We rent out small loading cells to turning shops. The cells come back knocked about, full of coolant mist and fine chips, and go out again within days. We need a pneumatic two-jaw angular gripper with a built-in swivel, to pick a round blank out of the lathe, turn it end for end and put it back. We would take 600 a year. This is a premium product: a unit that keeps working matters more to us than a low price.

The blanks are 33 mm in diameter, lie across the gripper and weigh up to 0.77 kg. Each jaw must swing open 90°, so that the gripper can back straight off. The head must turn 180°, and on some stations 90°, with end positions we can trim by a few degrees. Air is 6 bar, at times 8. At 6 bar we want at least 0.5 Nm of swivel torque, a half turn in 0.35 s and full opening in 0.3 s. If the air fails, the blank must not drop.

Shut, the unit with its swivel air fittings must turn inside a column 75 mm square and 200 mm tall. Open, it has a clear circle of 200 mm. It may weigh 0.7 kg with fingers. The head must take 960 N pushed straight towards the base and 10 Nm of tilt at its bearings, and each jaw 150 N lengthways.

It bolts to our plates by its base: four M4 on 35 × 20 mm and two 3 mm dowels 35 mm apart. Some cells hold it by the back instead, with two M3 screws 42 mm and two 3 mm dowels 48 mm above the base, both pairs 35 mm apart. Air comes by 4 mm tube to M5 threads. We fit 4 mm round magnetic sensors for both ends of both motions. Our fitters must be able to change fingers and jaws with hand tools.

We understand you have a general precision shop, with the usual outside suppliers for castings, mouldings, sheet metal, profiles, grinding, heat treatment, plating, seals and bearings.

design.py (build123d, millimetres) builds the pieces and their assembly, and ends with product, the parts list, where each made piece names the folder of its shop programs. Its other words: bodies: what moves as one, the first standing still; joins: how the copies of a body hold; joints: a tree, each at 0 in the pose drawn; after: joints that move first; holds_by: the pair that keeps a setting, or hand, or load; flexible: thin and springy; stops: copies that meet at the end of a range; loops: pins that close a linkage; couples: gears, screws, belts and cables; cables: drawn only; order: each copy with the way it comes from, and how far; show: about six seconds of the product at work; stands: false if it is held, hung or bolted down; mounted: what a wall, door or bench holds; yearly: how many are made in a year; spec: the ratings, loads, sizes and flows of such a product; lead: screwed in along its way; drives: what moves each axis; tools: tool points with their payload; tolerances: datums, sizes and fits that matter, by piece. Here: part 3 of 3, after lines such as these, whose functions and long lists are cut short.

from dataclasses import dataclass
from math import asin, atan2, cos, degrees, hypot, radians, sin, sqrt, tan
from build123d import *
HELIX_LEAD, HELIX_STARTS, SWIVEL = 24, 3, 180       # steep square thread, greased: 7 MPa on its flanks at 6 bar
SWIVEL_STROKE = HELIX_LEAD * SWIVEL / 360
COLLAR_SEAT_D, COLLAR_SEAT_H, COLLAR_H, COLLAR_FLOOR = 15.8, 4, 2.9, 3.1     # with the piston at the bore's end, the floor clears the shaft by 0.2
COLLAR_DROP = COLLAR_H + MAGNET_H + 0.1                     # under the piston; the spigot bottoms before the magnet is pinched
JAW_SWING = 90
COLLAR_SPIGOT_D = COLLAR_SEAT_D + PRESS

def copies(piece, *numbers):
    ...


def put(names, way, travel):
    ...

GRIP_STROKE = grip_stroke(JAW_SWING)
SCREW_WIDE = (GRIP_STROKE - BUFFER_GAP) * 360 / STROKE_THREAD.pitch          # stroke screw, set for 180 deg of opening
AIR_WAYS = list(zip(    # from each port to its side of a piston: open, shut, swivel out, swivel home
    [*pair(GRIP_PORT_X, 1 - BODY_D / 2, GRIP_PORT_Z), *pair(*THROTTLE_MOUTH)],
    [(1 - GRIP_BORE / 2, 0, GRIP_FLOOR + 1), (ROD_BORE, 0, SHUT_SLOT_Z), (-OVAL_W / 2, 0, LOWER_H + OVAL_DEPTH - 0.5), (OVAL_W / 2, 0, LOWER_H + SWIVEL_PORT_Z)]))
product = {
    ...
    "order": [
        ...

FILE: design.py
        {"group": "right plug", "steps": [{"put": ["Side plug-1"]}, put("Plug seal-1", "-X", 6)]},
        {"group": "left plug", "steps": [{"put": ["Side plug-2"]}, put("Plug seal-2", "+X", 6)]},
        {"group": "base", "steps": [{"put": ["Lower housing-1"]}, put(copies("Air plug", 1, 2, 3, 4), "-Z", 6), put(copies("Air plug", 5, 6), "+Y", 6),
                                    put(copies("Crossing seal", 1, 2, 3), "+Z", 4)]},
        {"group": "plate", "steps": [{"put": ["Turning plate-1"]}, put(copies("Dog pin", 1, 2), "-X", 16), put("Stop dog-1", "-X", 12), put("Dog screw-1", "-X", 16),
                                     put(copies("Plate dowel", 1, 2), "-Y", 26)]},
        {"group": "toggle", "steps": [{"put": ["Crosshead-1"]}, put("Toggle link-1", "+X", 10), put("Toggle link-2", "-X", 10),
                                      put("Link pin-1", "-Y", 15), put("Link pin-2", "-Y", 15), put(copies("Jaw", 1, 2), "+Z", 15),
                                      put(copies("Link pin", 3, 4), "-Y", 15), put(copies("Pivot pin", 1, 2), "-Y", 25)]},
        {"group": "front plate", "steps": [{"put": ["Front plate-1"]}, put(copies("Pivot bush", 1, 2), "-Y", 12)]},
        {"group": "rear plate", "steps": [{"put": ["Rear plate-1"]}, put(copies("Pivot bush", 3, 4), "+Y", 12)]},
        {"group": "stroke screw", "steps": [{"put": ["Stroke screw-1"]}, put("Buffer-1", "-Z", 6)]},
        {"put": ["Upper housing-1"]},
        put("Sealing ball-1", "+Z", 15),
        put(copies("Air plug", 7, 8), "+Y", 6),
        put(copies("Body dowel", 1, 2), "-Z", 10),
        put(["Bearing outer ring-1", "Bearing inner ring-1"], "-Z", 55),
        # The shaft's end stands 0.7 out of the open piston: the ram bears on it, and then the anvil for the upper bearing
        put("@shaft", "-Z", 70),
        put("Bearing spacer-1", "+Z", 16),
        put(["Bearing outer ring-2", "Bearing inner ring-2"], "+Z", 16),
        # With no dog on yet, the piston runs up to the bore's end, so the housing takes the press of the collar
        put("@collar", "-Z", 28),
        put("Rod seal-3", "+Z", 12),
        put("@plate", "+Z", 20),
        put("Hollow screw-1", "+Z", 18),
        put("@right plug", "+X", 12), put("@left plug", "-X", 12),
        put("Circlip-1", "+X", 6), put("Circlip-2", "-X", 6),
        put("@partition", "-Z", 12),
        put("@rod", "-Z", 80),
        put("@base", "-Z", 32),
        put(copies("Tie screw", 1, 2, 3, 4), "-Z", 38),
        put("@toggle", "+Z", 10),
        put("Countersunk screw-3", "+Z", 40),
        put("@rear plate", "+Y", 15), put("@front plate", "-Y", 15),
        put(copies("Plate screw", 1, 2), "-Y", 30),
        put("Bridge-1", "+Z", 15),
        put(copies("Bridge screw", 1, 2), "+Z", 22),
        put("@stroke screw", "+Z", 22),
        put("Lock nut-1", "+Z", 15),
        put(copies("Trim screw", 1, 2), "+Y", 16),
        put(copies("Trim nut", 1, 2), "+Y", 8),
        put("Sensor plate-1", "-Y", 10),
        put(copies("Countersunk screw", 1, 2), "-Y", 14),
        put(["Throttle elbow-1", "Throttle bolt-1", "Release ring-1"], "-Y", 14),
        put(["Throttle elbow-2", "Throttle bolt-2", "Release ring-2"], "-Y", 14),
        put("Finger shim-1", "+X", 20), put("Finger shim-2", "-X", 20),
        put("Finger-1", "+X", 20), put("Finger-2", "-X", 20),
        put(copies("Finger screw", 1, 2), "+X", 25), put(copies("Finger screw", 3, 4), "-X", 25),
    ],
    "show": [
        {"move": {"opening stop": SCREW_WIDE, "lock nut": -SCREW_WIDE}, "seconds": 0.5},
        {"move": {"grip": GRIP_STROKE}, "seconds": 0.9},
        {"move": {"grip": 0}, "seconds": 0.9},
        {"move": {"swivel piston": SWIVEL_STROKE}, "seconds": 1.2},
        {"move": {"grip": GRIP_STROKE}, "seconds": 0.9},
        {"move": {"swivel piston": 0}, "seconds": 1.2},
        {"move": {"grip": 0}, "seconds": 0.9},
    ],
    "tolerances": {
        "Magnet collar": {"features": [{"at": [COLLAR_SPIGOT_D / 2, 0, COLLAR_DROP + COLLAR_SEAT_H / 2], "size": "h7", "ra": 0.8}]},
        "Swivel piston": {"features": [{"at": [COLLAR_SEAT_D / 2, 0, COLLAR_SEAT_H / 2], "size": "H7", "ra": 0.8}]},
    },
    "stands": False,
    "mounted": ["Lower housing-1"],
    "spec": {
        "grams": 600,
        "mates": [["Lower housing-1", "M5"], ["Lower housing-1", "M4"]],
        "flows": [{"of": "air", "bar": 6, "in": port, "out": room, "bore": 1} for port, room in AIR_WAYS],
        "work": [{"drive": "swivel piston", "by": "fluid", "out": "swivel", "travel": SWIVEL, "newtons": 500, "rated": 277},
                 {"drive": "grip", "by": "fluid", "out": "right jaw", "travel": JAW_SWING, "newtons": 250, "rated": 172}],
        "loads": [{"in": "Lower housing-1", "bar": 8}, {"in": "Upper housing-1", "bar": 8},
                  {"on": "Turning plate-1", "newtons": 960, "way": [0, 0, -1]}, {"on": "Jaw-1", "newtons": 150, "way": [0, 0, 1]},
                  {"on": "Bridge-1", "newtons": 215, "way": [0, 1, 0]}],     # 10 Nm at the bearings
    },
}
